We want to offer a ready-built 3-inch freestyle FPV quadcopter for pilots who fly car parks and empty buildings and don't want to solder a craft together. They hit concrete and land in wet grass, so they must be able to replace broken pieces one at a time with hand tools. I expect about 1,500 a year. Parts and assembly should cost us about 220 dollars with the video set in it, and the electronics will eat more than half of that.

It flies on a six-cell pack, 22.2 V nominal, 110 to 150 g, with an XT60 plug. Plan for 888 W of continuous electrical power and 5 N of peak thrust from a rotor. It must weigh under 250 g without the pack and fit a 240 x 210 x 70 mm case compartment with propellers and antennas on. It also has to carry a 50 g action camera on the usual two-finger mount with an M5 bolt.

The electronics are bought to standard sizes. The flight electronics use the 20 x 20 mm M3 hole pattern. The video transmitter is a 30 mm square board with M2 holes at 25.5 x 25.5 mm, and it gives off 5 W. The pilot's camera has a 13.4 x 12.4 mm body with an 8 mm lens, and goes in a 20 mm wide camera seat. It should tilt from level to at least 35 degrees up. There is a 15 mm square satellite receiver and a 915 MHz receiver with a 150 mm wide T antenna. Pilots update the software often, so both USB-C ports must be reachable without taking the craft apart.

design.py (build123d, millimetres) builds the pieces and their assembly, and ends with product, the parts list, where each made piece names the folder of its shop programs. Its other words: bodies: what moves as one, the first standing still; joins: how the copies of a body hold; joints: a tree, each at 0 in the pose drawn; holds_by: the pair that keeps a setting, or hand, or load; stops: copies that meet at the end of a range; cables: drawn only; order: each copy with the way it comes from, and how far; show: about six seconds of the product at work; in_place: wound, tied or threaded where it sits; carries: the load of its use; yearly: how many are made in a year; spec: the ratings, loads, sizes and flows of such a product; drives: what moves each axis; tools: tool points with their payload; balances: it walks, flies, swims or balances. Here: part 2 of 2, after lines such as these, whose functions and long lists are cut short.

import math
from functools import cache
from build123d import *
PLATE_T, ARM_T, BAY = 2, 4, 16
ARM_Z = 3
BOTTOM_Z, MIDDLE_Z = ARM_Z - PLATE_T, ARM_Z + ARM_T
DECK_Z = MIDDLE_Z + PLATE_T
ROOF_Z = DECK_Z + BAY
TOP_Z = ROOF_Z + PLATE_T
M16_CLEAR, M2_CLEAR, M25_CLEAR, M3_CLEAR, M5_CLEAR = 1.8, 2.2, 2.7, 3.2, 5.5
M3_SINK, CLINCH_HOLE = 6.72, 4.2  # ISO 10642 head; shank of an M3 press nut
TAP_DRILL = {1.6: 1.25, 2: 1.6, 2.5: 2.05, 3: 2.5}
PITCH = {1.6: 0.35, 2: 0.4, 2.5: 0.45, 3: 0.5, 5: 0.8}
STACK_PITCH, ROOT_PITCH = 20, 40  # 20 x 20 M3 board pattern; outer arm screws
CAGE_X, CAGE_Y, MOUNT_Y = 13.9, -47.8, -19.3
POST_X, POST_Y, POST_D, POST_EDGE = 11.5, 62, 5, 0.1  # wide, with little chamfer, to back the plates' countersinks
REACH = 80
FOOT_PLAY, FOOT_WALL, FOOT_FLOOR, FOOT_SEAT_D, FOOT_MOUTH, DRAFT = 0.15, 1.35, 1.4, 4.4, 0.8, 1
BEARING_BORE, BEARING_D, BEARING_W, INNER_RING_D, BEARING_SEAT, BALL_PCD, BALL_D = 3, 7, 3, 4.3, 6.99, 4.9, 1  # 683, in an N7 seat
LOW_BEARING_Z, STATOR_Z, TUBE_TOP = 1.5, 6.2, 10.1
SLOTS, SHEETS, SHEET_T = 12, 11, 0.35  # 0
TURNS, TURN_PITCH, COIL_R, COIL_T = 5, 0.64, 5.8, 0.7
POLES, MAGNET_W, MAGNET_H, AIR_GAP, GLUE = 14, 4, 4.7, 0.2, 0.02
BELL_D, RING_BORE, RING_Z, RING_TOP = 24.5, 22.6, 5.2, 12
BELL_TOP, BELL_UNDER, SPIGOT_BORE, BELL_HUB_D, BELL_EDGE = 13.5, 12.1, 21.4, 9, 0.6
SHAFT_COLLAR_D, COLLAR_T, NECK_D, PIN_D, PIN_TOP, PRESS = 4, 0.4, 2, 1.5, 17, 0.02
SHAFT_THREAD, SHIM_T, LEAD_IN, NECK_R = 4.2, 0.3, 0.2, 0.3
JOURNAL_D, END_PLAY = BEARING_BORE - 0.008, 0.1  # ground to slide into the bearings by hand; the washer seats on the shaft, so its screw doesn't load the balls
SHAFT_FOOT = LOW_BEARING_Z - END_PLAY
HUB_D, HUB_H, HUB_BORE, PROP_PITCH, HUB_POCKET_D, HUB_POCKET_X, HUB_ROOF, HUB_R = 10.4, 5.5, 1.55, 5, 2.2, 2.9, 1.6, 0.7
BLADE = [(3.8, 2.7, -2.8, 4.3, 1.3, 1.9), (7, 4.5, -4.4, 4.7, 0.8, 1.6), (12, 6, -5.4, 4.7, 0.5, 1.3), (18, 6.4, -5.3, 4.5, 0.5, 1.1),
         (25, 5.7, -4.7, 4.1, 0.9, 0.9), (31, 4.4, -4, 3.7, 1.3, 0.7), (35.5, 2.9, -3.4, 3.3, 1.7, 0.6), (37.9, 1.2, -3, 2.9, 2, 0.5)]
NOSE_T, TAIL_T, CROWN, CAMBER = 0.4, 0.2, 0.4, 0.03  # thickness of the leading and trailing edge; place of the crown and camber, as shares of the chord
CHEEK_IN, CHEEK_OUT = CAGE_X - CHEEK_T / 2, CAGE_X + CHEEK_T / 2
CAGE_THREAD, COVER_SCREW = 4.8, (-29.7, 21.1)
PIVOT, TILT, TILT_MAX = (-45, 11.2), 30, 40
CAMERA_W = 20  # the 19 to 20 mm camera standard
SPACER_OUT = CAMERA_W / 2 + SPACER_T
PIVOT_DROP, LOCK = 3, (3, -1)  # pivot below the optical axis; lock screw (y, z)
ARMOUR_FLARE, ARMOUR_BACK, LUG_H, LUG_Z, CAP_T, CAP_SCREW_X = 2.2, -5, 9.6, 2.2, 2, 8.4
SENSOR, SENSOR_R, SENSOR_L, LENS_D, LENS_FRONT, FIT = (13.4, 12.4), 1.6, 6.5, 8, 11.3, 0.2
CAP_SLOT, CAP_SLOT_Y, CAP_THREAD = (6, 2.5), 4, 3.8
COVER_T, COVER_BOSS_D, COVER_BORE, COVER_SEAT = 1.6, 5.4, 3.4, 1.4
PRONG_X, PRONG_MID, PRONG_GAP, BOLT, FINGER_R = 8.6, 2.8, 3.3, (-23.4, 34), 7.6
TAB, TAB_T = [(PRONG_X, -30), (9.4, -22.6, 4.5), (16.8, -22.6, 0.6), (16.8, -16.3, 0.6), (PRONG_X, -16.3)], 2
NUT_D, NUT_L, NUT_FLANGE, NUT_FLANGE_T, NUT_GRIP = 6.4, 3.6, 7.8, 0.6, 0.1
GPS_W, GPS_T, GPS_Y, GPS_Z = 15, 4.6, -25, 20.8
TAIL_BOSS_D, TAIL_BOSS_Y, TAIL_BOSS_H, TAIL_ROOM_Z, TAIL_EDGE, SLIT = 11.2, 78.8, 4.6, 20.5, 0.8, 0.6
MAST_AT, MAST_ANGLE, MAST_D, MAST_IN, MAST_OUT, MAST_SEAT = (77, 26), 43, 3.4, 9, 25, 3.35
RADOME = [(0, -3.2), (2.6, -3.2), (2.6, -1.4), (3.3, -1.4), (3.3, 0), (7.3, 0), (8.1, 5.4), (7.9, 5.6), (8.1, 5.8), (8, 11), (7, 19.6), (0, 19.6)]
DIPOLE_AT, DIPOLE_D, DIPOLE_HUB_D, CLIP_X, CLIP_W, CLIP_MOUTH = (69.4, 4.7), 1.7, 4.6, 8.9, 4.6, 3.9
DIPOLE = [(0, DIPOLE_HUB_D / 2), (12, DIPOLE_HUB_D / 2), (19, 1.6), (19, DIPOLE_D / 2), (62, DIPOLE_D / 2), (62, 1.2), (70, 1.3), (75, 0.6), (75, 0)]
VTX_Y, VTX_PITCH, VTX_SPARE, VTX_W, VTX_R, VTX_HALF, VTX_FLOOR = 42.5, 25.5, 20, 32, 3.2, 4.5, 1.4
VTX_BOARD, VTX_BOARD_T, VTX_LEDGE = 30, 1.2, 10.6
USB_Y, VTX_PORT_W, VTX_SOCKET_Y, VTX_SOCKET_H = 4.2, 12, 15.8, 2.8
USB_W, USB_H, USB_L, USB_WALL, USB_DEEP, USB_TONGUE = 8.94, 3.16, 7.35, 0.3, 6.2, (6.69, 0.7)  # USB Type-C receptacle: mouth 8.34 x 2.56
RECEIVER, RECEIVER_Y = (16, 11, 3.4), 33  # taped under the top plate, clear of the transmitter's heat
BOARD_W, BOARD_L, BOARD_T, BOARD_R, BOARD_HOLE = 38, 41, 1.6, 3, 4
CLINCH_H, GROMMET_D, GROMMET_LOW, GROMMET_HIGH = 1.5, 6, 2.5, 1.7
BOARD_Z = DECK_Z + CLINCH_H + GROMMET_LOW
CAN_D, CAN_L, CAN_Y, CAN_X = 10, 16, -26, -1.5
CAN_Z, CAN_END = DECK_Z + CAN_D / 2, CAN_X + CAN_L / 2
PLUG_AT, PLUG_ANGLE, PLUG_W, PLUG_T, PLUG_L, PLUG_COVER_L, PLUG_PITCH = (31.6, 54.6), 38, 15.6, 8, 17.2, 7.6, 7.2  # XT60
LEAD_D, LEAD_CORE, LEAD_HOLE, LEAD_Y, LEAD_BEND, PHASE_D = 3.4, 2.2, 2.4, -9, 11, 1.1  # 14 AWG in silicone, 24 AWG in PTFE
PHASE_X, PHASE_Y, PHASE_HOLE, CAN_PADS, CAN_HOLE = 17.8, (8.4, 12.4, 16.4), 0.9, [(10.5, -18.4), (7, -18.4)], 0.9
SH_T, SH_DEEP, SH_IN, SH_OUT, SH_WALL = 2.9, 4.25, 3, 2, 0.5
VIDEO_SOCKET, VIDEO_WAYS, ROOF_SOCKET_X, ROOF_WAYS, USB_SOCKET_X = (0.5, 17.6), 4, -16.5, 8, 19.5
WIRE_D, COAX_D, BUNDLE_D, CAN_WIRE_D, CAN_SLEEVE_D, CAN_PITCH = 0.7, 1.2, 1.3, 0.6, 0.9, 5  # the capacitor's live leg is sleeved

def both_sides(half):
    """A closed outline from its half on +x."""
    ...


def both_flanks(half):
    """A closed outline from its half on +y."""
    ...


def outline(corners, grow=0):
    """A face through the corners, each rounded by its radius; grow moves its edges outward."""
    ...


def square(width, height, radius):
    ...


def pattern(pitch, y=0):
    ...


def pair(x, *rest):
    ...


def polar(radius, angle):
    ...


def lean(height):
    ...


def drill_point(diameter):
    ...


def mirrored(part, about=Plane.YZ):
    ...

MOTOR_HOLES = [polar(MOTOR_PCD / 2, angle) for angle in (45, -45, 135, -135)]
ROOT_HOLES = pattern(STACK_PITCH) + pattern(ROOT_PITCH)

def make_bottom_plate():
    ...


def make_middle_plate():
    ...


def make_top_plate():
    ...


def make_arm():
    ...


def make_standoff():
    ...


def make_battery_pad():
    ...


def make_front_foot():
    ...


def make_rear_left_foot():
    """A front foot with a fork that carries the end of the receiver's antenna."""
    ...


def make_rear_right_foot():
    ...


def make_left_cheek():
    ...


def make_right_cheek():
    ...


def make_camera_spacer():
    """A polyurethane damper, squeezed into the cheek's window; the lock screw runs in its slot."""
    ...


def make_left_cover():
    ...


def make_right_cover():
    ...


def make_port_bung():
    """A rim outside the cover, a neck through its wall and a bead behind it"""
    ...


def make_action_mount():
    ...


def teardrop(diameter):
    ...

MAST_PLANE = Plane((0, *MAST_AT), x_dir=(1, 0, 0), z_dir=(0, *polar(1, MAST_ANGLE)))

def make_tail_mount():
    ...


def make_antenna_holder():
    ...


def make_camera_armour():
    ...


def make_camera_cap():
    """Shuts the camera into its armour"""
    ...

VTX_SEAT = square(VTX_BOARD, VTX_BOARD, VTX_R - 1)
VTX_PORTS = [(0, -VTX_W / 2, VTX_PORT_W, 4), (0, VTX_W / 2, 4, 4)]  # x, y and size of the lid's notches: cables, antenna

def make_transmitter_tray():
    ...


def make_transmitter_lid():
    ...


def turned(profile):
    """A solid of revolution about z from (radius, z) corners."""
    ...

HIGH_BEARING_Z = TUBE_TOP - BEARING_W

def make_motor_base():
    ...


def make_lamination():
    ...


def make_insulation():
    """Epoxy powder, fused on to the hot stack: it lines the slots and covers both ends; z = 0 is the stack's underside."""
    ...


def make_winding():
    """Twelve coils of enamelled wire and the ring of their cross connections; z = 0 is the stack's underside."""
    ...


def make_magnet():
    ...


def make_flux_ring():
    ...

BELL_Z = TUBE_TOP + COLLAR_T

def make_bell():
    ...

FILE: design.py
def make_motor_shaft():
    foot, journal, neck, pin = SHAFT_FOOT, JOURNAL_D / 2, (NECK_D + PRESS) / 2, PIN_D / 2
    pilot = TAP_DRILL[2] / 2
    with BuildPart() as shaft:
        add(turned([(1, foot), (journal - 0.15, foot), (journal, foot + 0.15), (journal, TUBE_TOP), (SHAFT_COLLAR_D / 2, TUBE_TOP), (SHAFT_COLLAR_D / 2, BELL_Z), (neck, BELL_Z, NECK_R), (neck, BELL_TOP - 0.45),
                    (pin, BELL_TOP - 0.1), (pin, PIN_TOP - LEAD_IN), (pin - LEAD_IN, PIN_TOP), (0, PIN_TOP), (0, foot + SHAFT_THREAD + 0.8 + drill_point(2 * pilot)),
                    (pilot, foot + SHAFT_THREAD + 0.8), (pilot, foot + SHAFT_THREAD), (1, foot + SHAFT_THREAD)]))
    return shaft.part


def make_control_board():
    """Flight controller and four speed controllers on one board"""
    with BuildPart() as board:
        extrude(outline(square(BOARD_W, BOARD_L, BOARD_R)), BOARD_T)
        with Locations(*pattern(STACK_PITCH)):
            Hole(BOARD_HOLE / 2)
        with Locations(*pair(PLUG_PITCH / 2, LEAD_Y)):
            Hole(LEAD_HOLE / 2)
    return board.part


# ---------------------------------------------------------------- Bought parts
def ring(bore, outside, height):
    return turned([(bore / 2, 0), (outside / 2, 0), (outside / 2, height), (bore / 2, height)])


def make_inner_ring():
    with BuildPart() as inner:
        add(ring(BEARING_BORE, INNER_RING_D, BEARING_W))
        with Locations((0, 0, BEARING_W / 2)):
            Torus(BALL_PCD / 2, BALL_D / 2 + 0.03, mode=Mode.SUBTRACT)
    return inner.part


def make_outer_ring():
    """With its shields and balls, which are drawn as one bead in the inner ring's race"""
    with BuildPart() as outer:
        add(ring(INNER_RING_D + 0.2, BEARING_D, BEARING_W))
        with Locations((0, 0, BEARING_W / 2)):
            Torus(BALL_PCD / 2, BALL_D / 2)
    return outer.part


def socket_screw(head, d, length, key, depth):
    """A screw from the profile of its head, with a hexagon socket."""
    top, tip = max(c[1] for c in head), 0.12 * d
    with BuildPart() as screw:
        add(turned([(0, -length), (d / 2 - tip, -length), (d / 2, tip - length), *head, (0, top)]))
        with BuildSketch(Plane.XY.offset(top)):
            RegularPolygon(key / 2, 6, major_radius=False)
        extrude(amount=-depth, mode=Mode.SUBTRACT)
    return screw.part


def make_countersunk_screw(length):
    return socket_screw([(1.5, 1.5 - M3_SINK / 2), (M3_SINK / 2, 0)], 3, length, 2, 1.1)


def make_button_screw(d, length):
    across, high, key = {2: (3.5, 1.1, 1.3), 2.5: (4.7, 1.4, 1.5)}[d]
    return socket_screw([(d / 2, 0), (across / 2, 0), (across / 2, 0.15 * high), (0.4 * across, 0.8 * high, high), (0.25 * across, high)], d, length, key, 0.7 * high)


def make_cap_screw(length):
    return socket_screw([(0.8, 0), (1.5, 0), (1.5, 1.45), (1.35, 1.6)], 1.6, length, 1.5, 0.8)


def make_press_nut():
    return turned([(1.5, -0.9), (CLINCH_HOLE / 2, -0.9), (CLINCH_HOLE / 2, 0), (3.15, 0), (3.15, CLINCH_H), (1.5, CLINCH_H)])


def make_lock_nut():
    with BuildPart() as nut:
        with BuildSketch():
            RegularPolygon(5.5 / 2, 6, major_radius=False)
        extrude(amount=2.4)
        add(turned([(0, 2.4), (2.6, 2.4), (2.6, 3.5), (2.2, 4), (0, 4)]))
        Hole(3 / 2)
    return nut.part


def make_flange_nut():
    with BuildPart() as nut:
        add(turned([(0, -NUT_L), (NUT_D / 2 - 0.3, -NUT_L), (NUT_D / 2, 0.3 - NUT_L), (NUT_D / 2, 0), (0, 0)]))
        extrude(Rot(0, 0, 90) * teardrop(NUT_FLANGE), -NUT_FLANGE_T)
        CounterSinkHole(5 / 2, 5 / 2 + 0.3, counter_sink_angle=90)
    return nut.part


def make_grommet():
    r, neck, top = GROMMET_D / 2, BOARD_HOLE / 2, BOARD_T + GROMMET_HIGH
    return turned([(1.5, -GROMMET_LOW), (r, -GROMMET_LOW, 0.4), (r, 0), (neck, 0), (neck, BOARD_T), (r, BOARD_T), (r, top, 0.4), (1.5, top)])


def blade_section(r, lead, trail, lead_z, trail_z, thick):
    """A cambered aerofoil with a round nose and a thin tail, square to the blade."""
    front, back = Vector(r, lead - NOSE_T / 2, lead_z), Vector(r, trail + TAIL_T / 2, trail_z)
    ahead = (front - back).normalized()
    up = ahead.rotate(Axis.X, 90)
    crown = front + (back - front) * CROWN + up * (front - back).length * CAMBER
    skins = [Edge.make_three_point_arc(front + up * side * NOSE_T / 2, crown + up * side * thick / 2, back + up * side * TAIL_T / 2) for side in (1, -1)]
    rounds = [Edge.make_three_point_arc(end + up * edge, end + ahead * side * edge, end - up * edge) for end, side, edge in ((back, -1, TAIL_T / 2), (front, 1, NOSE_T / 2))]
    return Face(Wire([skins[0], rounds[0], skins[1], rounds[1]]))


@cache
def make_anticlockwise_propeller():
    with BuildPart() as blade:
        loft([blade_section(*row) for row in BLADE])
    with BuildPart() as propeller:
        Cone(HUB_D / 2, HUB_D / 2 - lean(HUB_H), HUB_H, align=(Align.CENTER, Align.CENTER, Align.MIN), rotation=(0, 0, 60))
        fillet(propeller.edges().sort_by(Axis.Z)[-1], HUB_R)
        with PolarLocations(0, 3):
            add(blade.part)
        with Locations((0, PROP_PITCH / 2), (0, -PROP_PITCH / 2)):
            Hole((M2_CLEAR - 0.1) / 2)
        Cylinder(HUB_BORE / 2, HUB_H - HUB_ROOF, align=(Align.CENTER, Align.CENTER, Align.MIN), mode=Mode.SUBTRACT)
        with Locations(*pair(HUB_POCKET_X, 0)):  # cored from below
            Cone(HUB_POCKET_D / 2, HUB_POCKET_D / 2 - lean(HUB_H), HUB_H - HUB_ROOF, align=(Align.CENTER, Align.CENTER, Align.MIN), mode=Mode.SUBTRACT)
    return propeller.part


def make_clockwise_propeller():
    return mirrored(make_anticlockwise_propeller(), Plane.XZ)


def make_camera():
    with BuildPart() as camera:
        extrude(Pos(0, 0, ARMOUR_BACK) * outline(square(*SENSOR, SENSOR_R)), SENSOR_L)
        add(turned([(0, 0), (LENS_D / 2, 0), (LENS_D / 2, LENS_FRONT), (3.2, LENS_FRONT), (3.2, LENS_FRONT - 1), (0, LENS_FRONT - 1)]))
    return camera.part


def make_lens():
    return turned([(0, -1), (3.2, -1), (3.2, 0), (1.8, 0.7, 4), (0, 0.7)])


def make_usb_socket():
    """Lies on z = 0; its mouth is at x = 0 and faces +x."""
    mouth = Plane.YZ * Pos(0, USB_H / 2)
    with BuildPart() as socket:
        extrude(mouth * outline(square(USB_W, USB_H, 1.4)), -USB_L)
        extrude(mouth * outline(square(USB_W, USB_H, 1.4), -USB_WALL), -USB_DEEP, mode=Mode.SUBTRACT)
        extrude(Pos(-USB_DEEP, 0, 0) * mouth * outline(square(*USB_TONGUE, 0.1)), USB_DEEP - 1.4)
    return socket.part


def plug_section(ways, grow=0):
    """Wider in one half, so that it goes in one way only."""
    half, thick = ways / 2 + SH_WALL, SH_T / 2 - SH_WALL
    return outline(both_sides([(half - 0.3, -thick), (half - 0.3, 0), (half, 0), (half, thick)]), grow)


def make_wire_socket(ways):
    """Its mouth is on z = 0 and faces up."""
    with BuildPart() as socket:
        Box(ways + 4 * SH_WALL, SH_T, SH_DEEP, align=(Align.CENTER, Align.CENTER, Align.MAX))
        extrude(plug_section(ways), -SH_IN, mode=Mode.SUBTRACT)
    return socket.part


def make_wire_plug(ways):
    with BuildPart() as plug:
        extrude(plug_section(ways, PRESS / 2), -SH_IN)
        Box(ways + 2 * SH_WALL, SH_T - 0.2, SH_OUT, align=(Align.CENTER, Align.CENTER, Align.MIN))
    return plug.part


def make_transmitter():
    """Board with a shield on each side, a USB-C socket, and cable sockets in the lid's notches; z = 0 is the board's top."""
    with BuildPart() as unit:
        extrude(outline(VTX_SEAT), -VTX_BOARD_T)
        extrude(Pos(0, 0, VTX_FLOOR - VTX_HALF) * outline(square(16, 26, 1)), 2 * (VTX_HALF - VTX_FLOOR))
        for _, y, across, along in VTX_PORTS:
            with Locations((0, math.copysign(VTX_SOCKET_Y - along / 2, y))):
                Box(across - 1, along, VTX_SOCKET_H, align=(Align.CENTER, Align.CENTER, Align.MIN))
        with Locations((VTX_W / 2, USB_Y)):
            add(make_usb_socket())
        with Locations(*pattern(VTX_PITCH)):
            Hole(M2_CLEAR / 2)
    return unit.part


def make_module(width, length, height):
    with BuildPart() as module:
        extrude(outline(square(width, length, 0.8)), height)
    return module.part


def make_video_antenna():
    with BuildPart() as antenna:
        add(turned([(0, -MAST_IN), (MAST_D / 2 - 0.3, -MAST_IN), (MAST_D / 2, 0.3 - MAST_IN), (MAST_D / 2, MAST_OUT), (0, MAST_OUT)]))
        with Locations((0, 0, MAST_OUT)):
            add(turned(RADOME))
        flute = Plane.YZ.offset(7.2).rotated((0, -4, 0))
        with BuildPart(mode=Mode.PRIVATE) as groove:
            with BuildSketch(flute), Locations((0, 17)):
                SlotOverall(16, 1.5, rotation=90)
            extrude(amount=2)
        with Locations((0, 0, MAST_OUT)), PolarLocations(0, 4):
            add(groove.part, mode=Mode.SUBTRACT)
    return antenna.part


DIPOLE_STEM = [(0, 0, 0), (0, 5.5, 0.6), (0, 8, 4)]
DIPOLE_SHIELD = [(2.7, -1.6), (2.5, 1.6, 4), (0, 4.8, 1.2)]


def make_dipole():
    half = [*DIPOLE, *((-x, r) for x, r in reversed(DIPOLE[1:]))][1:]
    with BuildPart() as dipole:
        revolve(outline(half), Axis.X)
        extrude(outline(both_sides([(5.8, 0), (1.8, 3.6, 3), (1.4, 5.6)])), 1.5, both=True)
        with BuildLine() as path:
            Spline(*DIPOLE_STEM, tangents=((0, 1, 0), (0, 0.2, 1)))
        with BuildSketch(Plane.XZ):
            Circle(1.3)
        sweep(path=path.line)
        with Locations(Plane(path.line @ 1, z_dir=path.line % 1)):
            Cylinder(1.6, 1.4)
        extrude(outline(both_sides(DIPOLE_SHIELD)), DIPOLE_HUB_D / 2 + 0.1, both=True)
    return dipole.part


def make_capacitor():
    return turned([(0, -CAN_L / 2), (CAN_D / 2, -CAN_L / 2, 0.6), (CAN_D / 2, 5), (CAN_D / 2 - 0.4, 5.6), (CAN_D / 2, 6.2), (CAN_D / 2, CAN_L / 2, 0.6), (0, CAN_L / 2)])


# The XT60 standard keys its poles: plus (the red lead) on the square side, minus on the bevelled one
PLUG = both_flanks([(-PLUG_W / 2, PLUG_T / 2, 0.6), (PLUG_W / 2 - 2.4, PLUG_T / 2, 1), (PLUG_W / 2, 1.6, 1)])


def make_plug_cover():
    with BuildPart() as cover:
        extrude(Pos(0, 0, -PLUG_L) * outline(square(PLUG_W - 0.2, PLUG_T + 0.4, 2.8)), -PLUG_COVER_L)
        for side in (1, -1):
            with BuildSketch(Plane.XZ.offset(side * (PLUG_T / 2 - 0.5))), Locations(*pair(2.6, -PLUG_L - 0.8)):
                Circle(2.2)
            extrude(amount=side * 0.7)
        with Locations(*pair(PLUG_PITCH / 2, 0)):
            Hole((LEAD_D + 0.4) / 2, 30)
    return cover.part


def make_plug_housing():
    with BuildPart() as housing:
        extrude(outline(PLUG), -PLUG_L)
        extrude(Pos(0, 0, -PLUG_L + 1.8) * outline(PLUG, 0.35), 1.4)
        extrude(outline(square(PLUG_W - 4, PLUG_T - 1.6, 0.5)), -8, mode=Mode.SUBTRACT)
        extrude(outline(PLUG, -0.55), -8, mode=Mode.SUBTRACT)
        add(make_plug_cover(), mode=Mode.SUBTRACT)
        with Locations(*pair(PLUG_PITCH / 2, 0)):
            Hole(3.5 / 2, 30)
    return housing.part


def make_lead():
    """A battery lead from its hole in the board to the plug's pin; its own origin lies on the board's top."""
    way = Vector(0, *polar(1, PLUG_ANGLE))
    end = Vector(0, PLUG_AT[0] - LEAD_Y, PLUG_AT[1] - BOARD_TOP) - way * (PLUG_L + 2)
    knee = end - way * (end.Y / way.Y)
    with BuildPart() as lead:
        with BuildLine() as path:
            FilletPolyline((0, 0, 0), knee, end, radius=LEAD_BEND)
        with BuildSketch():
            Circle(LEAD_D / 2)
        sweep(path=path.line)
        Cylinder(LEAD_CORE / 2, BOARD_T + 0.5, align=(Align.CENTER, Align.CENTER, Align.MAX))
    return lead.part


def make_plug_pin():
    with BuildPart() as pin:
        add(turned([(0, -PLUG_L - 2), (1.75, -PLUG_L - 2), (1.75, -1.2, 0.8), (0.9, -1.2), (0.9, -7), (0, -7)]))
        for turn in (45, 135):
            Box(4, 0.4, 13, rotation=(0, 0, turn), mode=Mode.SUBTRACT)
    return pin.part


# ---------------------------------------------------------------- Places
# Rotors: name, direction of the arm, direction of the first blade, hand. Diagonal rotors share a hand, or the craft could not yaw without rolling
ROTORS = [("front left", -45, 0, 1), ("front right", -135, 182, -1), ("rear right", 135, 183, 1), ("rear left", 45, -1, -1)]
ARMS = [Rot(0, 0, arm) for _, arm, _, _ in ROTORS]
MOTORS = [arm * Pos(REACH, 0, MIDDLE_Z) for arm in ARMS]
BELLS = [Pos(*polar(REACH, arm), MIDDLE_Z) * Rot(0, 0, blade) for _, arm, blade, _ in ROTORS]
DOWN, LEFT, RIGHT = Rot(180, 0, 0), Rot(0, 90, 0), Rot(0, -90, 0)
CAMERA = Pos(0, *PIVOT) * Rot(90 - TILT, 0, 0) * Pos(0, PIVOT_DROP, 0)
XT60 = Pos(0, *PLUG_AT) * Rot(PLUG_ANGLE - 90, 0, 0)
VTX_SEAM = DECK_Z + VTX_HALF
PROP_TOP = BELL_TOP + HUB_H
BOARD_TOP = BOARD_Z + BOARD_T
NUT_Z = BOARD_TOP + GROMMET_HIGH
VIDEO_MOUTH = Pos(*VIDEO_SOCKET, BOARD_TOP + SH_DEEP)
ROOF_MOUTH = Plane((ROOF_SOCKET_X, 0, BOARD_TOP + SH_T / 2), x_dir=(0, -1, 0), z_dir=(-1, 0, 0)).location

if __name__ == "__main__":
    arm, standoff, front_foot, spacer = make_arm(), make_standoff(), make_front_foot(), make_camera_spacer()
    base, lamination, insulation, winding = make_motor_base(), make_lamination(), make_insulation(), make_winding()
    magnet, flux_ring, bell, shaft = make_magnet(), make_flux_ring(), make_bell(), make_motor_shaft()
    inner_ring, outer_ring, shim = make_inner_ring(), make_outer_ring(), ring(2.1, INNER_RING_D, SHIM_T)
    anticlockwise, clockwise = make_anticlockwise_propeller(), make_clockwise_propeller()
    frame_screw, root_screw, stack_screw = make_countersunk_screw(6), make_countersunk_screw(10), make_countersunk_screw(20)
    m2 = {length: make_button_screw(2, length) for length in (4, 5, 7, 8, 10)}
    mount_screw, small_screw = make_button_screw(2.5, 8), make_cap_screw(5)
    press_nut, lock_nut, grommet, plug_pin = make_press_nut(), make_lock_nut(), make_grommet(), make_plug_pin()
    assembly = Compound(children=[
        Pos(0, 0, MIDDLE_Z) * make_middle_plate(),  # Middle plate-1
        Pos(0, 0, BOTTOM_Z) * make_bottom_plate(),  # Bottom plate-1
        Pos(0, 0, ROOF_Z) * make_top_plate(),  # Top plate-1
        Pos(0, 0, TOP_Z) * make_battery_pad(),  # Battery pad-1
        *[place * Pos(0, 0, ARM_Z) * arm for place in ARMS],  # Arm
        *[Pos(*at, DECK_Z) * press_nut for at in ROOT_HOLES],  # Press nut
        *[Pos(*at, BOTTOM_Z) * DOWN * stack_screw for at in pattern(STACK_PITCH)],  # Stack screw
        *[Pos(*at, BOTTOM_Z) * DOWN * root_screw for at in pattern(ROOT_PITCH)],  # Root screw
        *[Pos(*at) * standoff for at in pair(POST_X, POST_Y, DECK_Z)],  # Standoff
        *[Pos(*at) * DOWN * frame_screw for at in pair(POST_X, POST_Y, MIDDLE_Z) + pair(CAGE_X, CAGE_Y, BOTTOM_Z)],  # Frame screw
        *[Pos(*at) * frame_screw for at in pair(POST_X, POST_Y, TOP_Z)],  # Frame screw
        Location() * make_left_cheek(),  # Left cheek-1
        Location() * make_right_cheek(),  # Right cheek-1
        *[Plane.YZ.location * Pos(*PIVOT, x) * spacer for x in (CAMERA_W / 2, -SPACER_OUT)],  # Camera spacer
        Location() * make_left_cover(),  # Left cover-1
        Location() * make_right_cover(),  # Right cover-1
        Location() * make_port_bung(),  # Port bung-1
        *[Pos(side * (CHEEK_OUT + COVER_SEAT), *COVER_SCREW) * way * small_screw for side, way in ((1, LEFT), (-1, RIGHT))],  # Small screw
        Location() * make_action_mount(),  # Action mount-1
        Pos(PRONG_X, *BOLT) * LEFT * make_flange_nut(),  # Flange nut-1
        *[Pos(*at) * mount_screw for at in pair(CAGE_X, MOUNT_Y, TOP_Z + TAB_T)],  # Mount screw
        Pos(0, GPS_Y, GPS_Z) * make_module(GPS_W, GPS_W, GPS_T),  # Satellite receiver-1
        Location() * make_tail_mount(),  # Tail mount-1
        Location() * make_antenna_holder(),  # Antenna holder-1
        MAST_PLANE.location * make_video_antenna(),  # Video antenna-1
        Pos(0, *DIPOLE_AT) * make_dipole(),  # Receiver antenna-1
        CAMERA * make_camera_armour(),  # Camera armour-1
        CAMERA * make_camera(),  # Camera-1
        CAMERA * Pos(0, 0, LENS_FRONT) * make_lens(),  # Lens-1
        CAMERA * Pos(0, 0, ARMOUR_BACK - CAP_T) * make_camera_cap(),  # Camera cap-1
        *[CAMERA * Pos(*at) * DOWN * small_screw for at in pair(CAP_SCREW_X, 0, ARMOUR_BACK - CAP_T)],  # Small screw
        *[CAMERA * Pos(side * SPACER_OUT, *at) * way * m2[5] for side, way in ((1, LEFT), (-1, RIGHT)) for at in ((-PIVOT_DROP, 0), LOCK)],  # Camera screw
        Pos(0, VTX_Y, DECK_Z) * make_transmitter_tray(),  # Transmitter tray-1
        Pos(0, VTX_Y, VTX_SEAM) * make_transmitter(),  # Transmitter-1
        Pos(0, VTX_Y, VTX_SEAM) * make_transmitter_lid(),  # Transmitter lid-1
        *[Pos(*at, MIDDLE_Z) * DOWN * m2[10] for at in pattern(VTX_PITCH, VTX_Y)],  # Transmitter screw
        Pos(0, RECEIVER_Y, ROOF_Z - RECEIVER[2]) * make_module(*RECEIVER),  # Radio receiver-1
        Pos(0, 0, BOARD_Z) * make_control_board(),  # Control board-1
        Pos(USB_SOCKET_X, 0, BOARD_TOP) * make_usb_socket(),  # USB socket-1
        VIDEO_MOUTH * make_wire_socket(VIDEO_WAYS),  # Transmitter socket-1
        VIDEO_MOUTH * make_wire_plug(VIDEO_WAYS),  # Transmitter plug-1
        ROOF_MOUTH * make_wire_socket(ROOF_WAYS),  # Receiver socket-1
        ROOF_MOUTH * make_wire_plug(ROOF_WAYS),  # Receiver plug-1
        *[Pos(*at, BOARD_Z) * grommet for at in pattern(STACK_PITCH)],  # Grommet
        *[Pos(*at, NUT_Z) * lock_nut for at in pattern(STACK_PITCH)],  # Lock nut
        Pos(CAN_X, CAN_Y, CAN_Z) * LEFT * make_capacitor(),  # Capacitor-1
        XT60 * make_plug_housing(),  # Plug housing-1
        XT60 * make_plug_cover(),  # Plug cover-1
        *[XT60 * Pos(*at) * plug_pin for at in pair(PLUG_PITCH / 2, 0)],  # Plug pin
        Pos(-PLUG_PITCH / 2, LEAD_Y, BOARD_TOP) * make_lead(),  # Red lead-1
        Pos(PLUG_PITCH / 2, LEAD_Y, BOARD_TOP) * make_lead(),  # Black lead-1
        *[place * Pos(0, 0, -MIDDLE_Z) * front_foot for place in MOTORS[:2]],  # Front foot
        MOTORS[2] * Pos(0, 0, -MIDDLE_Z) * make_rear_right_foot(),  # Rear right foot-1
        MOTORS[3] * Pos(0, 0, -MIDDLE_Z) * make_rear_left_foot(),  # Rear left foot-1

        *[place * Pos(*at, -ARM_T - FOOT_FLOOR) * DOWN * m2[8] for place in MOTORS for at in MOTOR_HOLES[:2]],  # Foot screw
        *[place * Pos(*at, -ARM_T) * DOWN * m2[7] for place in MOTORS for at in MOTOR_HOLES[2:]],  # Motor screw
        *[place * base for place in MOTORS],  # Motor base
        *[place * Pos(0, 0, STATOR_Z + k * SHEET_T) * lamination for place in MOTORS for k in range(SHEETS)],  # Lamination
        *[place * Pos(0, 0, STATOR_Z) * insulation for place in MOTORS],  # Insulation
        *[place * Pos(0, 0, STATOR_Z) * winding for place in MOTORS],  # Winding
        *[place * Pos(0, 0, z) * outer_ring for place in MOTORS for z in (LOW_BEARING_Z, HIGH_BEARING_Z)],  # Bearing outer ring
        *[place * Pos(0, 0, z) * inner_ring for place in BELLS for z in (LOW_BEARING_Z, HIGH_BEARING_Z)],  # Bearing inner ring
        *[place * shaft for place in BELLS],  # Motor shaft
        *[place * Pos(0, 0, SHAFT_FOOT - SHIM_T) * shim for place in BELLS],  # Shaft washer
        *[place * Pos(0, 0, SHAFT_FOOT - SHIM_T) * DOWN * m2[4] for place in BELLS],  # Shaft screw
        *[place * bell for place in BELLS],  # Bell
        *[place * Pos(0, 0, RING_Z) * flux_ring for place in BELLS],  # Flux ring
        *[place * Rot(0, 0, k * 360 / POLES) * Pos(0, 0, BELL_Z - MAGNET_H) * magnet for place in BELLS for k in range(POLES)],  # Magnet
        *[place * Pos(0, 0, BELL_TOP) * anticlockwise for place in BELLS[::2]],  # Anticlockwise propeller
        *[place * Pos(0, 0, BELL_TOP) * clockwise for place in BELLS[1::2]],  # Clockwise propeller
        *[place * Pos(0, side * PROP_PITCH / 2, PROP_TOP) * m2[8] for place in BELLS for side in (1, -1)],  # Propeller screw
    ])


def copies(piece, motor=0, each=1):
    """The names of a piece's copies in one motor, or of its first copies."""
    return [f"{piece}-{motor * each + k + 1}" for k in range(each)]


def one(piece, motor):
    return f"{piece}-{motor + 1}"


def made(folder, material, finish, **more):
    return {"folder": folder, "material": material, "finish": finish, **more}


def bought(name, material, finish, grams, **more):
    return {"bought": name, "material": material, "finish": finish, "grams": grams, **more}


def thread(d, start, end, male=False):
    return {"male": male, "d": d, "pitch": PITCH[d], "from": list(start), "to": list(end)}


def button_screw(length):
    return bought(f"button head socket screw M2x{length} with nylon thread lock patch", "stainless steel 304", "stainless steel", round(0.06 + 0.02 * length, 2), threads=[thread(2, (0, 0, 0), (0, 0, -length), True)])


def spot(place, *at):
    return [round(v, 2) for v in (place * Pos(*at)).position]


def way(place, *along):
    return [round(v, 4) for v in (place * Pos(*along)).position - place.position]


def put(names, start, travel, **more):
    return {"put": [names] if isinstance(names, str) else names, "from": list(start), "travel": travel, **more}


ABOVE, BELOW, PORT, STARBOARD, AFT, FORE = (0, 0, 1), (0, 0, -1), (1, 0, 0), (-1, 0, 0), (0, 1, 0), (0, -1, 0)
CARBON, BLACK, IVORY, GUNMETAL, BLACK_METAL = "#232325 plastic", "#19191b plastic", "#e8e2d0 plastic", "#85878c anodised", "#18181a anodised"


def motor_joins(m):
    sheets, outer = copies("Lamination", m, SHEETS), copies("Bearing outer ring", m, 2)
    return [*([sheet, one("Motor base", m), "glue"] for sheet in sheets), [one("Insulation", m), sheets[0], "glue"], [one("Winding", m), one("Insulation", m), "tie"],
            *([name, one("Motor base", m), "press"] for name in outer),
            [one("Motor shaft", m), one("Bell", m), "press"], [one("Flux ring", m), one("Bell", m), "press"],
            *([name, one(seat, m), "glue"] for name in copies("Magnet", m, POLES) for seat in ("Flux ring", "Bell"))]


def motor_steps(m):
    """Each finished rotor is spun on a balancer and trimmed to G2.5 with putty, which is not drawn"""
    rings = list(zip(copies("Bearing outer ring", m, 2), copies("Bearing inner ring", m, 2)))
    rotor = [{"put": [one("Bell", m)]}, put(one("Motor shaft", m), BELOW, 10), put(one("Flux ring", m), BELOW, 12), put(copies("Magnet", m, POLES), BELOW, 12)]
    return [{"group": f"bell {m + 1}", "steps": rotor},
            {"group": f"motor {m + 1}", "steps": [
                {"put": [one("Motor base", m)]}, *(put(sheet, ABOVE, 6) for sheet in copies("Lamination", m, SHEETS)),
                {"put": [one("Insulation", m)], "in_place": "poured"}, {"put": [one("Winding", m)], "in_place": "wound"},
                put(list(rings[0]), BELOW, 8), put(list(rings[1]), ABOVE, 8), put(f"@bell {m + 1}", ABOVE, 14), put(one("Shaft washer", m), BELOW, 5), put(one("Shaft screw", m), BELOW, 8)]}]


def cable(d, finish, *stations):
    """A cable through stations (place, direction) on the frame, or (place, direction, body)."""
    return {"d": d, "finish": finish, "through": [[body[0] if body else "frame", [round(v, 2) for v in at], [round(v, 3) for v in Vector(along).normalized()]] for at, along, *body in stations]}


def phase_wire(m, k):
    """From the winding along the arm, under the cover's edge, and from below into its pad"""
    sx, sy = (math.copysign(1, v) for v in polar(1, ROTORS[m][1]))
    aside = (k - 1) * (PHASE_D + 0.1)
    on_arm = lambda r, z: (*Vector(r, aside).rotate(Axis.Z, 45),)[:2] + (z,)
    lying, arch = MIDDLE_Z + PHASE_D / 2 + 0.05, DECK_Z + 2.9
    stations = [(on_arm(REACH - COIL_R, MIDDLE_Z + STATOR_Z - 1.1), (-1, -1, -1.2)), (on_arm(REACH - 17, lying), (-1, -1, 0)), (on_arm(43, lying), (-1, -1, 0)),
                ((22.6 - 0.6 * aside, 20.2 + 0.85 * aside, arch), (-1, -1, 0.1)),
                *[[((20, 13.5, arch - 0.5), (-0.2, -1, 0))], [((19.2, 16, arch - 0.3), (-0.45, -1, 0))], []][k],
                ((PHASE_X, PHASE_Y[k], BOARD_Z), (-0.4, -1, 0.9))]
    return cable(PHASE_D, "black rubber", *([(sx * x, sy * y, z) for x, y, z in station] for station in stations))


WIRES = ("red", "black", "yellow", "white")  # 5 V, ground and a serial pair, 1 mm apart


def transmitter_wire(k):
    x, y = VIDEO_SOCKET[0] + k - (VIDEO_WAYS - 1) / 2, VIDEO_SOCKET[1]
    return cable(WIRE_D, f"{WIRES[k]} plastic", ((x, y, BOARD_TOP + SH_DEEP + SH_OUT), ABOVE), ((x, y + 2.4, 23.2), AFT), ((x, y + 5.2, 18.4), (0, 0.1, -1)), ((x, VTX_Y - VTX_SOCKET_Y, PORT_Z), AFT))


def roof_wire(k, side, *onward):
    """Out of the receivers' plug, up and back over its socket, then aft (side 1) or forward; onward stations are those of the inmost wire."""
    y, end, z = side * ((ROOF_WAYS - 1) / 2 - k), ROOF_SOCKET_X - SH_OUT, BOARD_TOP + SH_T / 2
    return cable(WIRE_D, f"{WIRES[k]} plastic", ((end, y, z), STARBOARD), ((end - 2, y, z + 2), ABOVE), ((end + 2.2, y, z + 4.7), (1, 0, 0.35)),
                 *(((at[0] + k, *at[1:]), along) for at, along in onward))


RECEIVER_Z, PORT_Z, UNDER_BOARD = ROOF_Z - RECEIVER[2] / 2, VTX_SEAM + 1.2, DECK_Z + BUNDLE_D / 2 + 0.3
PROPELLERS = ["Anticlockwise propeller-1", "Clockwise propeller-1", "Anticlockwise propeller-2", "Clockwise propeller-2"]
SOCKETS = ["USB socket-1", "Transmitter socket-1", "Receiver socket-1"]
FEET = ["Front foot-1", "Front foot-2", "Rear right foot-1", "Rear left foot-1"]
BACKWARD = way(CAMERA, 0, 0, -1)
VOLTS, TORQUE_PER_AMP, RATED_AMPS, PEAK_AMPS, LOADED_RPM, PEAK_THRUST = 22.2, 0.0036, 10, 17, 45000, 5  # 2650 rpm/V on six cells; currents, speed and newtons estimated

product = {
    "name": "3-inch freestyle FPV quadcopter",
    "yearly": 1500,
    "pieces": {
        "Bottom plate": made("bottom_plate", "phenolic laminate", CARBON),
        "Middle plate": made("middle_plate", "phenolic laminate", CARBON),
        "Top plate": made("top_plate", "phenolic laminate", CARBON),
        "Arm": made("arm", "phenolic laminate", CARBON),
        "Battery pad": made("battery_pad", "rubber EPDM", "black rubber"),
        "Standoff": made("standoff", "aluminium 6061-T6", BLACK_METAL),
        "Left cheek": made("left_cheek", "aluminium 6061-T6", GUNMETAL),
        "Right cheek": made("right_cheek", "aluminium 6061-T6", GUNMETAL),
        "Camera spacer": made("camera_spacer", "TPU", BLACK),
        # The long covers are of a plastic that doesn't swell in damp air
        "Left cover": made("left_cover", "PC-ABS", "#2c2c2f plastic"),
        "Right cover": made("right_cover", "PC-ABS", "#2c2c2f plastic"),
        "Port bung": made("port_bung", "rubber EPDM", "black rubber"),
        "Front foot": made("front_foot", "PA6", BLACK),
        "Rear left foot": made("rear_left_foot", "PA6", BLACK),
        "Rear right foot": made("rear_right_foot", "PA6", BLACK),
        "Action mount": made("action_mount", "PA12", BLACK),
        "Tail mount": made("tail_mount", "PA12", BLACK),
        "Antenna holder": made("antenna_holder", "PA12", BLACK),
        "Camera armour": made("camera_armour", "aluminium 6061-T6", BLACK_METAL),
        "Camera cap": made("camera_cap", "aluminium 6061-T6", BLACK_METAL),
        "Transmitter tray": made("transmitter_tray", "aluminium 6061-T6", GUNMETAL),
        "Transmitter lid": made("transmitter_lid", "aluminium 6061-T6", GUNMETAL),
        "Motor base": made("motor_base", "aluminium 6061-T6", BLACK_METAL),
        "Lamination": made("lamination", "electrical steel M270-35A", "steel"),
        "Bell": made("bell", "aluminium 7075-T6", BLACK_METAL),
        "Flux ring": made("flux_ring", "mild steel S235", "#18181a paint"),
        "Motor shaft": made("motor_shaft", "stainless steel 420", "stainless steel"),
        "Control board": made("control_board", "FR4", "black plastic"),
        "Anticlockwise propeller": bought("three-blade propeller 3 x 2 inch, T mount 1.5 mm, anticlockwise", "PC", "#d0141f plastic", 1.4),
        "Clockwise propeller": bought("three-blade propeller 3 x 2 inch, T mount 1.5 mm, clockwise", "PC", "#d0141f plastic", 1.4),
        "Insulation": bought("insulating epoxy resin powder for stators, class H", "epoxy", "#4f8a45 plastic", 0.2),
        # 14 turns a tooth, in delta: 2.4 m of wire, 0.08 ohm between leads
        "Winding": bought("enamelled copper wire 0.38 mm, three-phase motor winding, 14 turns a tooth in delta, 2650 rpm/V 25 V 17 A", "copper", "copper", 2.4),
        "Magnet": bought("neodymium arc magnet N52H 4 x 4.7 x 1.1", "neodymium", "nickel", 0.15),
        "Bearing outer ring": {"bought": "BEARING 683"},
        "Bearing inner ring": {"bought": "BEARING 683"},
        "Shaft washer": bought("shim washer 2 x 4.3 x 0.3", "brass", "brass", 0.03),
        # The M3 and M2.5 screws are set with medium thread lock, but for those in lock nuts; the M2 and M1.6 carry a nylon patch, as liquid would craze the propellers and the covers
        "Press nut": {"bought": "CLINCH M3", "finish": "blackened steel"},
        "Lock nut": {"bought": "ISO10511 M3", "finish": "blackened steel"},
        "Stack screw": {"bought": "ISO10642 M3x20", "finish": "blackened steel"},
        "Root screw": {"bought": "ISO10642 M3x10", "finish": "blackened steel"},
        "Frame screw": {"bought": "ISO10642 M3x6", "finish": "blackened steel"},
        "Mount screw": {"bought": "ISO7380 M2.5x8", "finish": "stainless steel"},
        "Small screw": {"bought": "ISO4762 M1.6x5", "finish": "blackened steel"},
        "Shaft screw": button_screw(4),
        "Camera screw": button_screw(5),
        "Motor screw": button_screw(7),
        "Foot screw": button_screw(8),
        "Propeller screw": button_screw(8),
        "Transmitter screw": button_screw(10),
        "Flange nut": bought("knurled flange insert nut M5", "stainless steel 304", "stainless steel", 0.45, threads=[thread(5, (0, 0, 0), (0, 0, -NUT_L))]),
        "Grommet": bought("silicone damping grommet M3 for a 4 mm hole", "silicone", "black rubber", 0.12),
        "Camera": bought("digital FPV camera 4K, fed by its transmitter", "ABS", BLACK, 3),
        "Lens": bought("digital FPV camera 4K, fed by its transmitter", "glass", "#1c6fb0 plastic", 0.1),
        "Transmitter": bought("digital video transmitter 5.8 GHz 5 V 5 W, 25.5 x 25.5", "FR4", "steel", 5.1),
        "Video antenna": bought("video antenna 5.8 GHz with its coaxial lead", "ABS", BLACK, 4),
        "Radio receiver": bought("radio receiver 915 MHz 5 V 0.5 W in heat-shrink sleeve", "FR4", BLACK, 0.9),
        "Receiver antenna": bought("T antenna 915 MHz with its coaxial lead", "TPU", BLACK, 3.4),
        "Satellite receiver": bought("satellite receiver 15 x 15 with patch antenna 5 V 0.2 W", "ceramic", "#b9a583 plastic", 3.2),
        "Capacitor": bought("low-ESR electrolytic capacitor 470 uF 35 V, 10 x 16", "aluminium", "#20242c plastic", 2.1),
        "USB socket": bought("USB Type-C receptacle, 16 pins, top mount", "stainless steel 304", "stainless steel", 0.5),
        "Transmitter socket": bought("JST SH header BM04B-SRSS-TB, 1 A 50 V", "PA6", IVORY, 0.1),
        "Transmitter plug": bought("JST SH housing SHR-04V-S with crimp contacts", "PA6", IVORY, 0.05),
        "Receiver socket": bought("JST SH header SM08B-SRSS-TB, 1 A 50 V", "PA6", IVORY, 0.15),
        "Receiver plug": bought("JST SH housing SHR-08V-S with crimp contacts", "PA6", IVORY, 0.1),
        "Red lead": bought("silicone wire 14 AWG red, 45 long", "copper", "#e0262b plastic", 1.4),
        "Black lead": bought("silicone wire 14 AWG black, 45 long", "copper", BLACK, 1.4),
        "Plug housing": bought("XT60H battery plug 60 A", "PA6", "#f6c62c plastic", 1.6),
        "Plug cover": bought("XT60H battery plug 60 A", "PA6", "#626264 plastic", 0.6),
        "Plug pin": bought("XT60H battery plug 60 A", "brass", "gold", 1.1),
    },
    "bodies": {
        "frame": ["Middle plate-1"],
        "camera": ["Camera armour-1", "Camera-1", "Lens-1", "Camera cap-1", "Small screw-3", "Small screw-4", *copies("Camera screw", 0, 4)],
        **{f"{name} rotor": [*(one(piece, m) for piece in ("Bell", "Flux ring", "Motor shaft", "Shaft washer", "Shaft screw")), PROPELLERS[m], *copies("Magnet", m, POLES),
                             *copies("Bearing inner ring", m, 2), *copies("Propeller screw", m, 2)] for m, (name, *_) in enumerate(ROTORS)},
    },
    "joins": [
        # The bearings' outer rings are pressed in with retaining compound
        *(join for m in range(4) for join in motor_joins(m)),
        *([name, "Middle plate-1", "press"] for name in copies("Press nut", 0, 8)), ["Camera spacer-1", "Left cheek-1", "press"], ["Camera spacer-2", "Right cheek-1", "press"],
        # Pad and receivers are held by adhesive tape, the capacitor by a bead of silicone
        ["Battery pad-1", "Top plate-1", "glue"], ["Flange nut-1", "Action mount-1", "press"], ["Satellite receiver-1", "Action mount-1", "glue"],
        ["Radio receiver-1", "Top plate-1", "glue"], ["Capacitor-1", "Middle plate-1", "glue"],
        ["Port bung-1", "Left cover-1", "snap"],
        ["Video antenna-1", "Tail mount-1", "press"], *(["Receiver antenna-1", name, "snap"] for name in ("Antenna holder-1", *FEET[2:])),
        ["Red lead-1", "Control board-1", "solder"], ["Black lead-1", "Control board-1", "solder"], ["Red lead-1", "Plug pin-2", "solder"], ["Black lead-1", "Plug pin-1", "solder"],
        *([name, "Control board-1", "solder"] for name in SOCKETS), ["Transmitter plug-1", "Transmitter socket-1", "press"], ["Receiver plug-1", "Receiver socket-1", "press"],
        # The plug's maker moulds the pins into its housing
        ["Plug pin-1", "Plug housing-1", "press"], ["Plug pin-2", "Plug housing-1", "press"], ["Plug cover-1", "Plug housing-1", "snap"],
    ],
    "joints": [
        *({"name": f"{name} rotor", "type": "hinge", "on": "frame", "moves": f"{name} rotor", "at": spot(MOTORS[m], 0, 0, STATOR_Z), "axis": [0, 0, hand]} for m, (name, _, _, hand) in enumerate(ROTORS)),
        {"name": "camera tilt", "type": "hinge", "on": "frame", "moves": "camera", "at": [0, *PIVOT], "axis": [-1, 0, 0], "range": [-TILT, TILT_MAX - TILT], "holds_by": ["Camera screw-2", "Camera spacer-1"]},
    ],
    "stops": [{"joint": "camera tilt", "at": end, "between": ["Camera screw-2", "Camera spacer-1"]} for end in (-TILT, TILT_MAX - TILT)],
    "drives": [{"joint": f"{name} rotor", "by": [one("Winding", m), one("Flux ring", m)], "rated": TORQUE_PER_AMP * RATED_AMPS, "peak": TORQUE_PER_AMP * PEAK_AMPS, "speed": LOADED_RPM * 6}
               for m, (name, *_) in enumerate(ROTORS)],
    "tools": [{"on": "Action mount-1", "at": [0, *BOLT], "payload_kg": 0.05}],  # a small action camera, estimated; its tilt and thumb bolt come with it
    "balances": True,
    "carries": [{"on": ["Battery pad-1"], "newtons": 6}],  # a 150 g pack at full thrust; pack and strap are the pilot's
    # Rails:   22.2 V, 40 A (68 A for seconds) from the six-cell pack by the XT60 plug and its 14 AWG leads; 470 uF across it. The plug is the only isolator
    #          There is no fuse, as usual on such craft; the board measures the pack's volts and amperes, warns when it is low and takes the throttle back over 60 A
    #          5 V, 2 A from the board's step-down converter, for the transmitter; 4.5 V, 1 A from that or from USB-C, for receivers and the 3.3 V regulator
    #          The gate drivers' supply, 40 mA, comes from the pack or from the 4.5 V, each through a diode; the USB-C data lines have a clamp for static discharge
    # Motors:  each on three half bridges of its own controller, 17 A peak, by three 24 AWG wires; back-EMF comparators give position and speed, and a motor
    #          that gives no zero crossings is shut off; shorted phases brake
    # Sensors: gyro and barometer on the board (SPI); satellite receiver by four wires (4.5 V, serial)
    # Links:   radio receiver by four wires (4.5 V, serial), whose disarm command or silence stops the motors; video transmitter by four wires (5 V, serial);
    #          camera by a coaxial bundle from the transmitter; each antenna by its coaxial lead
    "cables": [
        *(phase_wire(m, k) for m in range(4) for k in range(3)),
        cable(CAN_SLEEVE_D, "red plastic", ((CAN_END, CAN_Y - CAN_PITCH / 2, CAN_Z), PORT), ((CAN_PADS[0][0], CAN_Y + 2, CAN_Z + 0.8), (0, 1, 0.3)), ((*CAN_PADS[0], BOARD_TOP), (0, 1, -1))),
        cable(CAN_WIRE_D, "tin", ((CAN_END, CAN_Y + CAN_PITCH / 2, CAN_Z), (1, 0.2, 0.3)), ((CAN_END + 1.8, CAN_Y + 5, CAN_Z + 1.3), (0, 1, 0.2)), ((*CAN_PADS[1], BOARD_TOP), (-0.7, 0.8, -0.7))),
        *(transmitter_wire(k) for k in range(VIDEO_WAYS)),
        *(roof_wire(k, 1, ((-6.5, 11, 22.6), AFT), ((-6.5, RECEIVER_Y - RECEIVER[1] / 2, RECEIVER_Z), AFT)) for k in range(len(WIRES))),
        *(roof_wire(k, -1, ((-9.2, -9, 22.4), FORE), ((-7.4, -16, GPS_Z - 0.8), (0.3, -1, -0.1)), ((-6.2, -20, GPS_Z), (0.1, -1, 0.7))) for k in range(len(WIRES))),
        cable(BUNDLE_D, "black rubber", (spot(CAMERA, 1, CAP_SLOT_Y, ARMOUR_BACK), way(CAMERA, -0.2, 0, -1), "camera"), (spot(CAMERA, -5, CAP_SLOT_Y, ARMOUR_BACK - 5.8), way(CAMERA, -1, 0, 0), "camera"),
              ((-13.2, -26.6, UNDER_BOARD + 0.8), (0, 1, -0.1)), ((-4.4, -14, UNDER_BOARD), (0.3, 1, 0)), ((-4, 17, UNDER_BOARD), AFT), ((-4, VTX_Y - VTX_SOCKET_Y, PORT_Z), (0, 1, 0.15))),
        cable(COAX_D, "black rubber", ((0, VTX_Y + VTX_SOCKET_Y, PORT_Z), AFT), ((0, POST_Y, PORT_Z), AFT), (spot(MAST_PLANE.location, 0, 0, -MAST_IN), way(MAST_PLANE.location, 0, 0, 1))),
        cable(COAX_D, "black rubber", ((3, RECEIVER_Y + RECEIVER[1] / 2, RECEIVER_Z), AFT), ((-3, 43, 22), STARBOARD), ((-11, 48.5, 21), AFT), ((-3, 54, 20.2), PORT),  # a loop, so that the roof lifts off
              ((3, 59.5, TAIL_ROOM_Z - 1.4), (0, 1, -0.3)), ((2.4, 66, 15.5), (-0.2, 1, -0.45)), ((0.3, 73.6, 13.2), (-0.1, 1, -0.2)),
              (spot(Pos(0, *DIPOLE_AT), *DIPOLE_STEM[-1]), (0, -0.1, -1))),
    ],
    "order": [
        *(step for m in range(4) for step in motor_steps(m)),
        {"group": "deck", "steps": [{"put": ["Middle plate-1"]}, put(copies("Press nut", 0, 8), ABOVE, 5)]},
        {"group": "transmitter", "steps": [{"put": ["Transmitter tray-1"]}, put("Transmitter-1", ABOVE, 8), put("Transmitter lid-1", ABOVE, 8)]},
        {"group": "cage", "steps": [
            {"put": ["Camera armour-1"]}, put(["Camera-1", "Lens-1"], BACKWARD, 20), put("Camera cap-1", BACKWARD, 5), put(["Small screw-3", "Small screw-4"], BACKWARD, 8),
            put("Camera spacer-1", PORT, 5), put("Camera spacer-2", STARBOARD, 5), put(copies("Camera screw", 0, 2), PORT, 8), put(copies("Camera screw", 1, 2), STARBOARD, 8),
            put("Left cheek-1", PORT, 8), put("Right cheek-1", STARBOARD, 8)]},
        {"group": "board", "steps": [{"put": ["Control board-1"]}, put(SOCKETS, ABOVE, 8), put(copies("Grommet", 0, 4), ABOVE, 8)]},
        {"group": "action mount", "steps": [{"put": ["Action mount-1"]}, put("Flange nut-1", PORT, 12), put("Satellite receiver-1", BELOW, 8)]},
        {"group": "roof", "steps": [{"put": ["Top plate-1"]}, put("@action mount", FORE, 24), put("Radio receiver-1", BELOW, 8), put("Battery pad-1", ABOVE, 5)]},
        {"put": ["Bottom plate-1"]}, *(put(name, ABOVE, 10) for name in copies("Arm", 0, 4)), put("@deck", ABOVE, 10),
        put(copies("Root screw", 0, 4), BELOW, 12), put(copies("Stack screw", 0, 4), BELOW, 22),
        put(copies("Standoff", 0, 2), ABOVE, 10), put(copies("Frame screw", 0, 2), BELOW, 14),
        put("@transmitter", ABOVE, 20), put(copies("Transmitter screw", 0, 4), BELOW, 18),
        put("Antenna holder-1", ABOVE, 28), put("Receiver antenna-1", AFT, 12),
        *(step for m in range(4) for step in (put(f"@motor {m + 1}", ABOVE, 10), put(copies("Motor screw", m, 2), BELOW, 12), put(FEET[m], BELOW, 10), put(copies("Foot screw", m, 2), BELOW, 12))),
        put("@board", ABOVE, 14), put(copies("Lock nut", 0, 4), ABOVE, 10), put("Transmitter plug-1", ABOVE, 8), put("Capacitor-1", ABOVE, 15),
        put("@cage", ABOVE, 28), put(copies("Frame screw", 1, 2), BELOW, 10),
        put("Tail mount-1", ABOVE, 18), put("Video antenna-1", way(MAST_PLANE.location, 0, 0, 1), 20),
        put("@roof", ABOVE, 12), put(copies("Frame screw", 2, 2), ABOVE, 10), put(copies("Mount screw", 0, 2), ABOVE, 12), put("Receiver plug-1", STARBOARD, 8),
        # The leads are soldered to the board first and fed through the roof; then the cover slides on, the pins are soldered and the cover snaps shut
        {"put": ["Red lead-1", "Black lead-1"], "in_place": "threaded"}, put(["Plug housing-1", "Plug cover-1", "Plug pin-1", "Plug pin-2"], way(XT60, 0, 0, 1), 20),
        *({"put": [name], "path": [[side * 4.2, -4.2, 0], [side * 0.8, 0, 0], [0, 0, 4.4], [side * 12, 0, 0]]} for name, side in (("Left cover-1", 1), ("Right cover-1", -1))),
        put("Small screw-1", PORT, 12), put("Small screw-2", STARBOARD, 12), put("Port bung-1", PORT, 8),
        put(PROPELLERS, ABOVE, 10), put(copies("Propeller screw", 0, 8), ABOVE, 12),
    ],
    "show": [
        {"move": {"camera tilt": -TILT}, "seconds": 1},
        {"move": {"camera tilt": 0}, "seconds": 1},
        {"move": {f"{name} rotor": 360 for name, *_ in ROTORS}, "seconds": 1},
        {"move": {f"{name} rotor": 3600 for name, *_ in ROTORS}, "seconds": 3, "steady": True},
    ],
    "spec": {"grams": 225, "volts": VOLTS, "watts": round(4 * VOLTS * RATED_AMPS), "mates": [["Middle plate-1", "holes 20"]],
             "loads": [{"on": "Bell-1", "newtons": PEAK_THRUST, "way": list(ABOVE)}]},  # one rotor's thrust; the four are alike
}
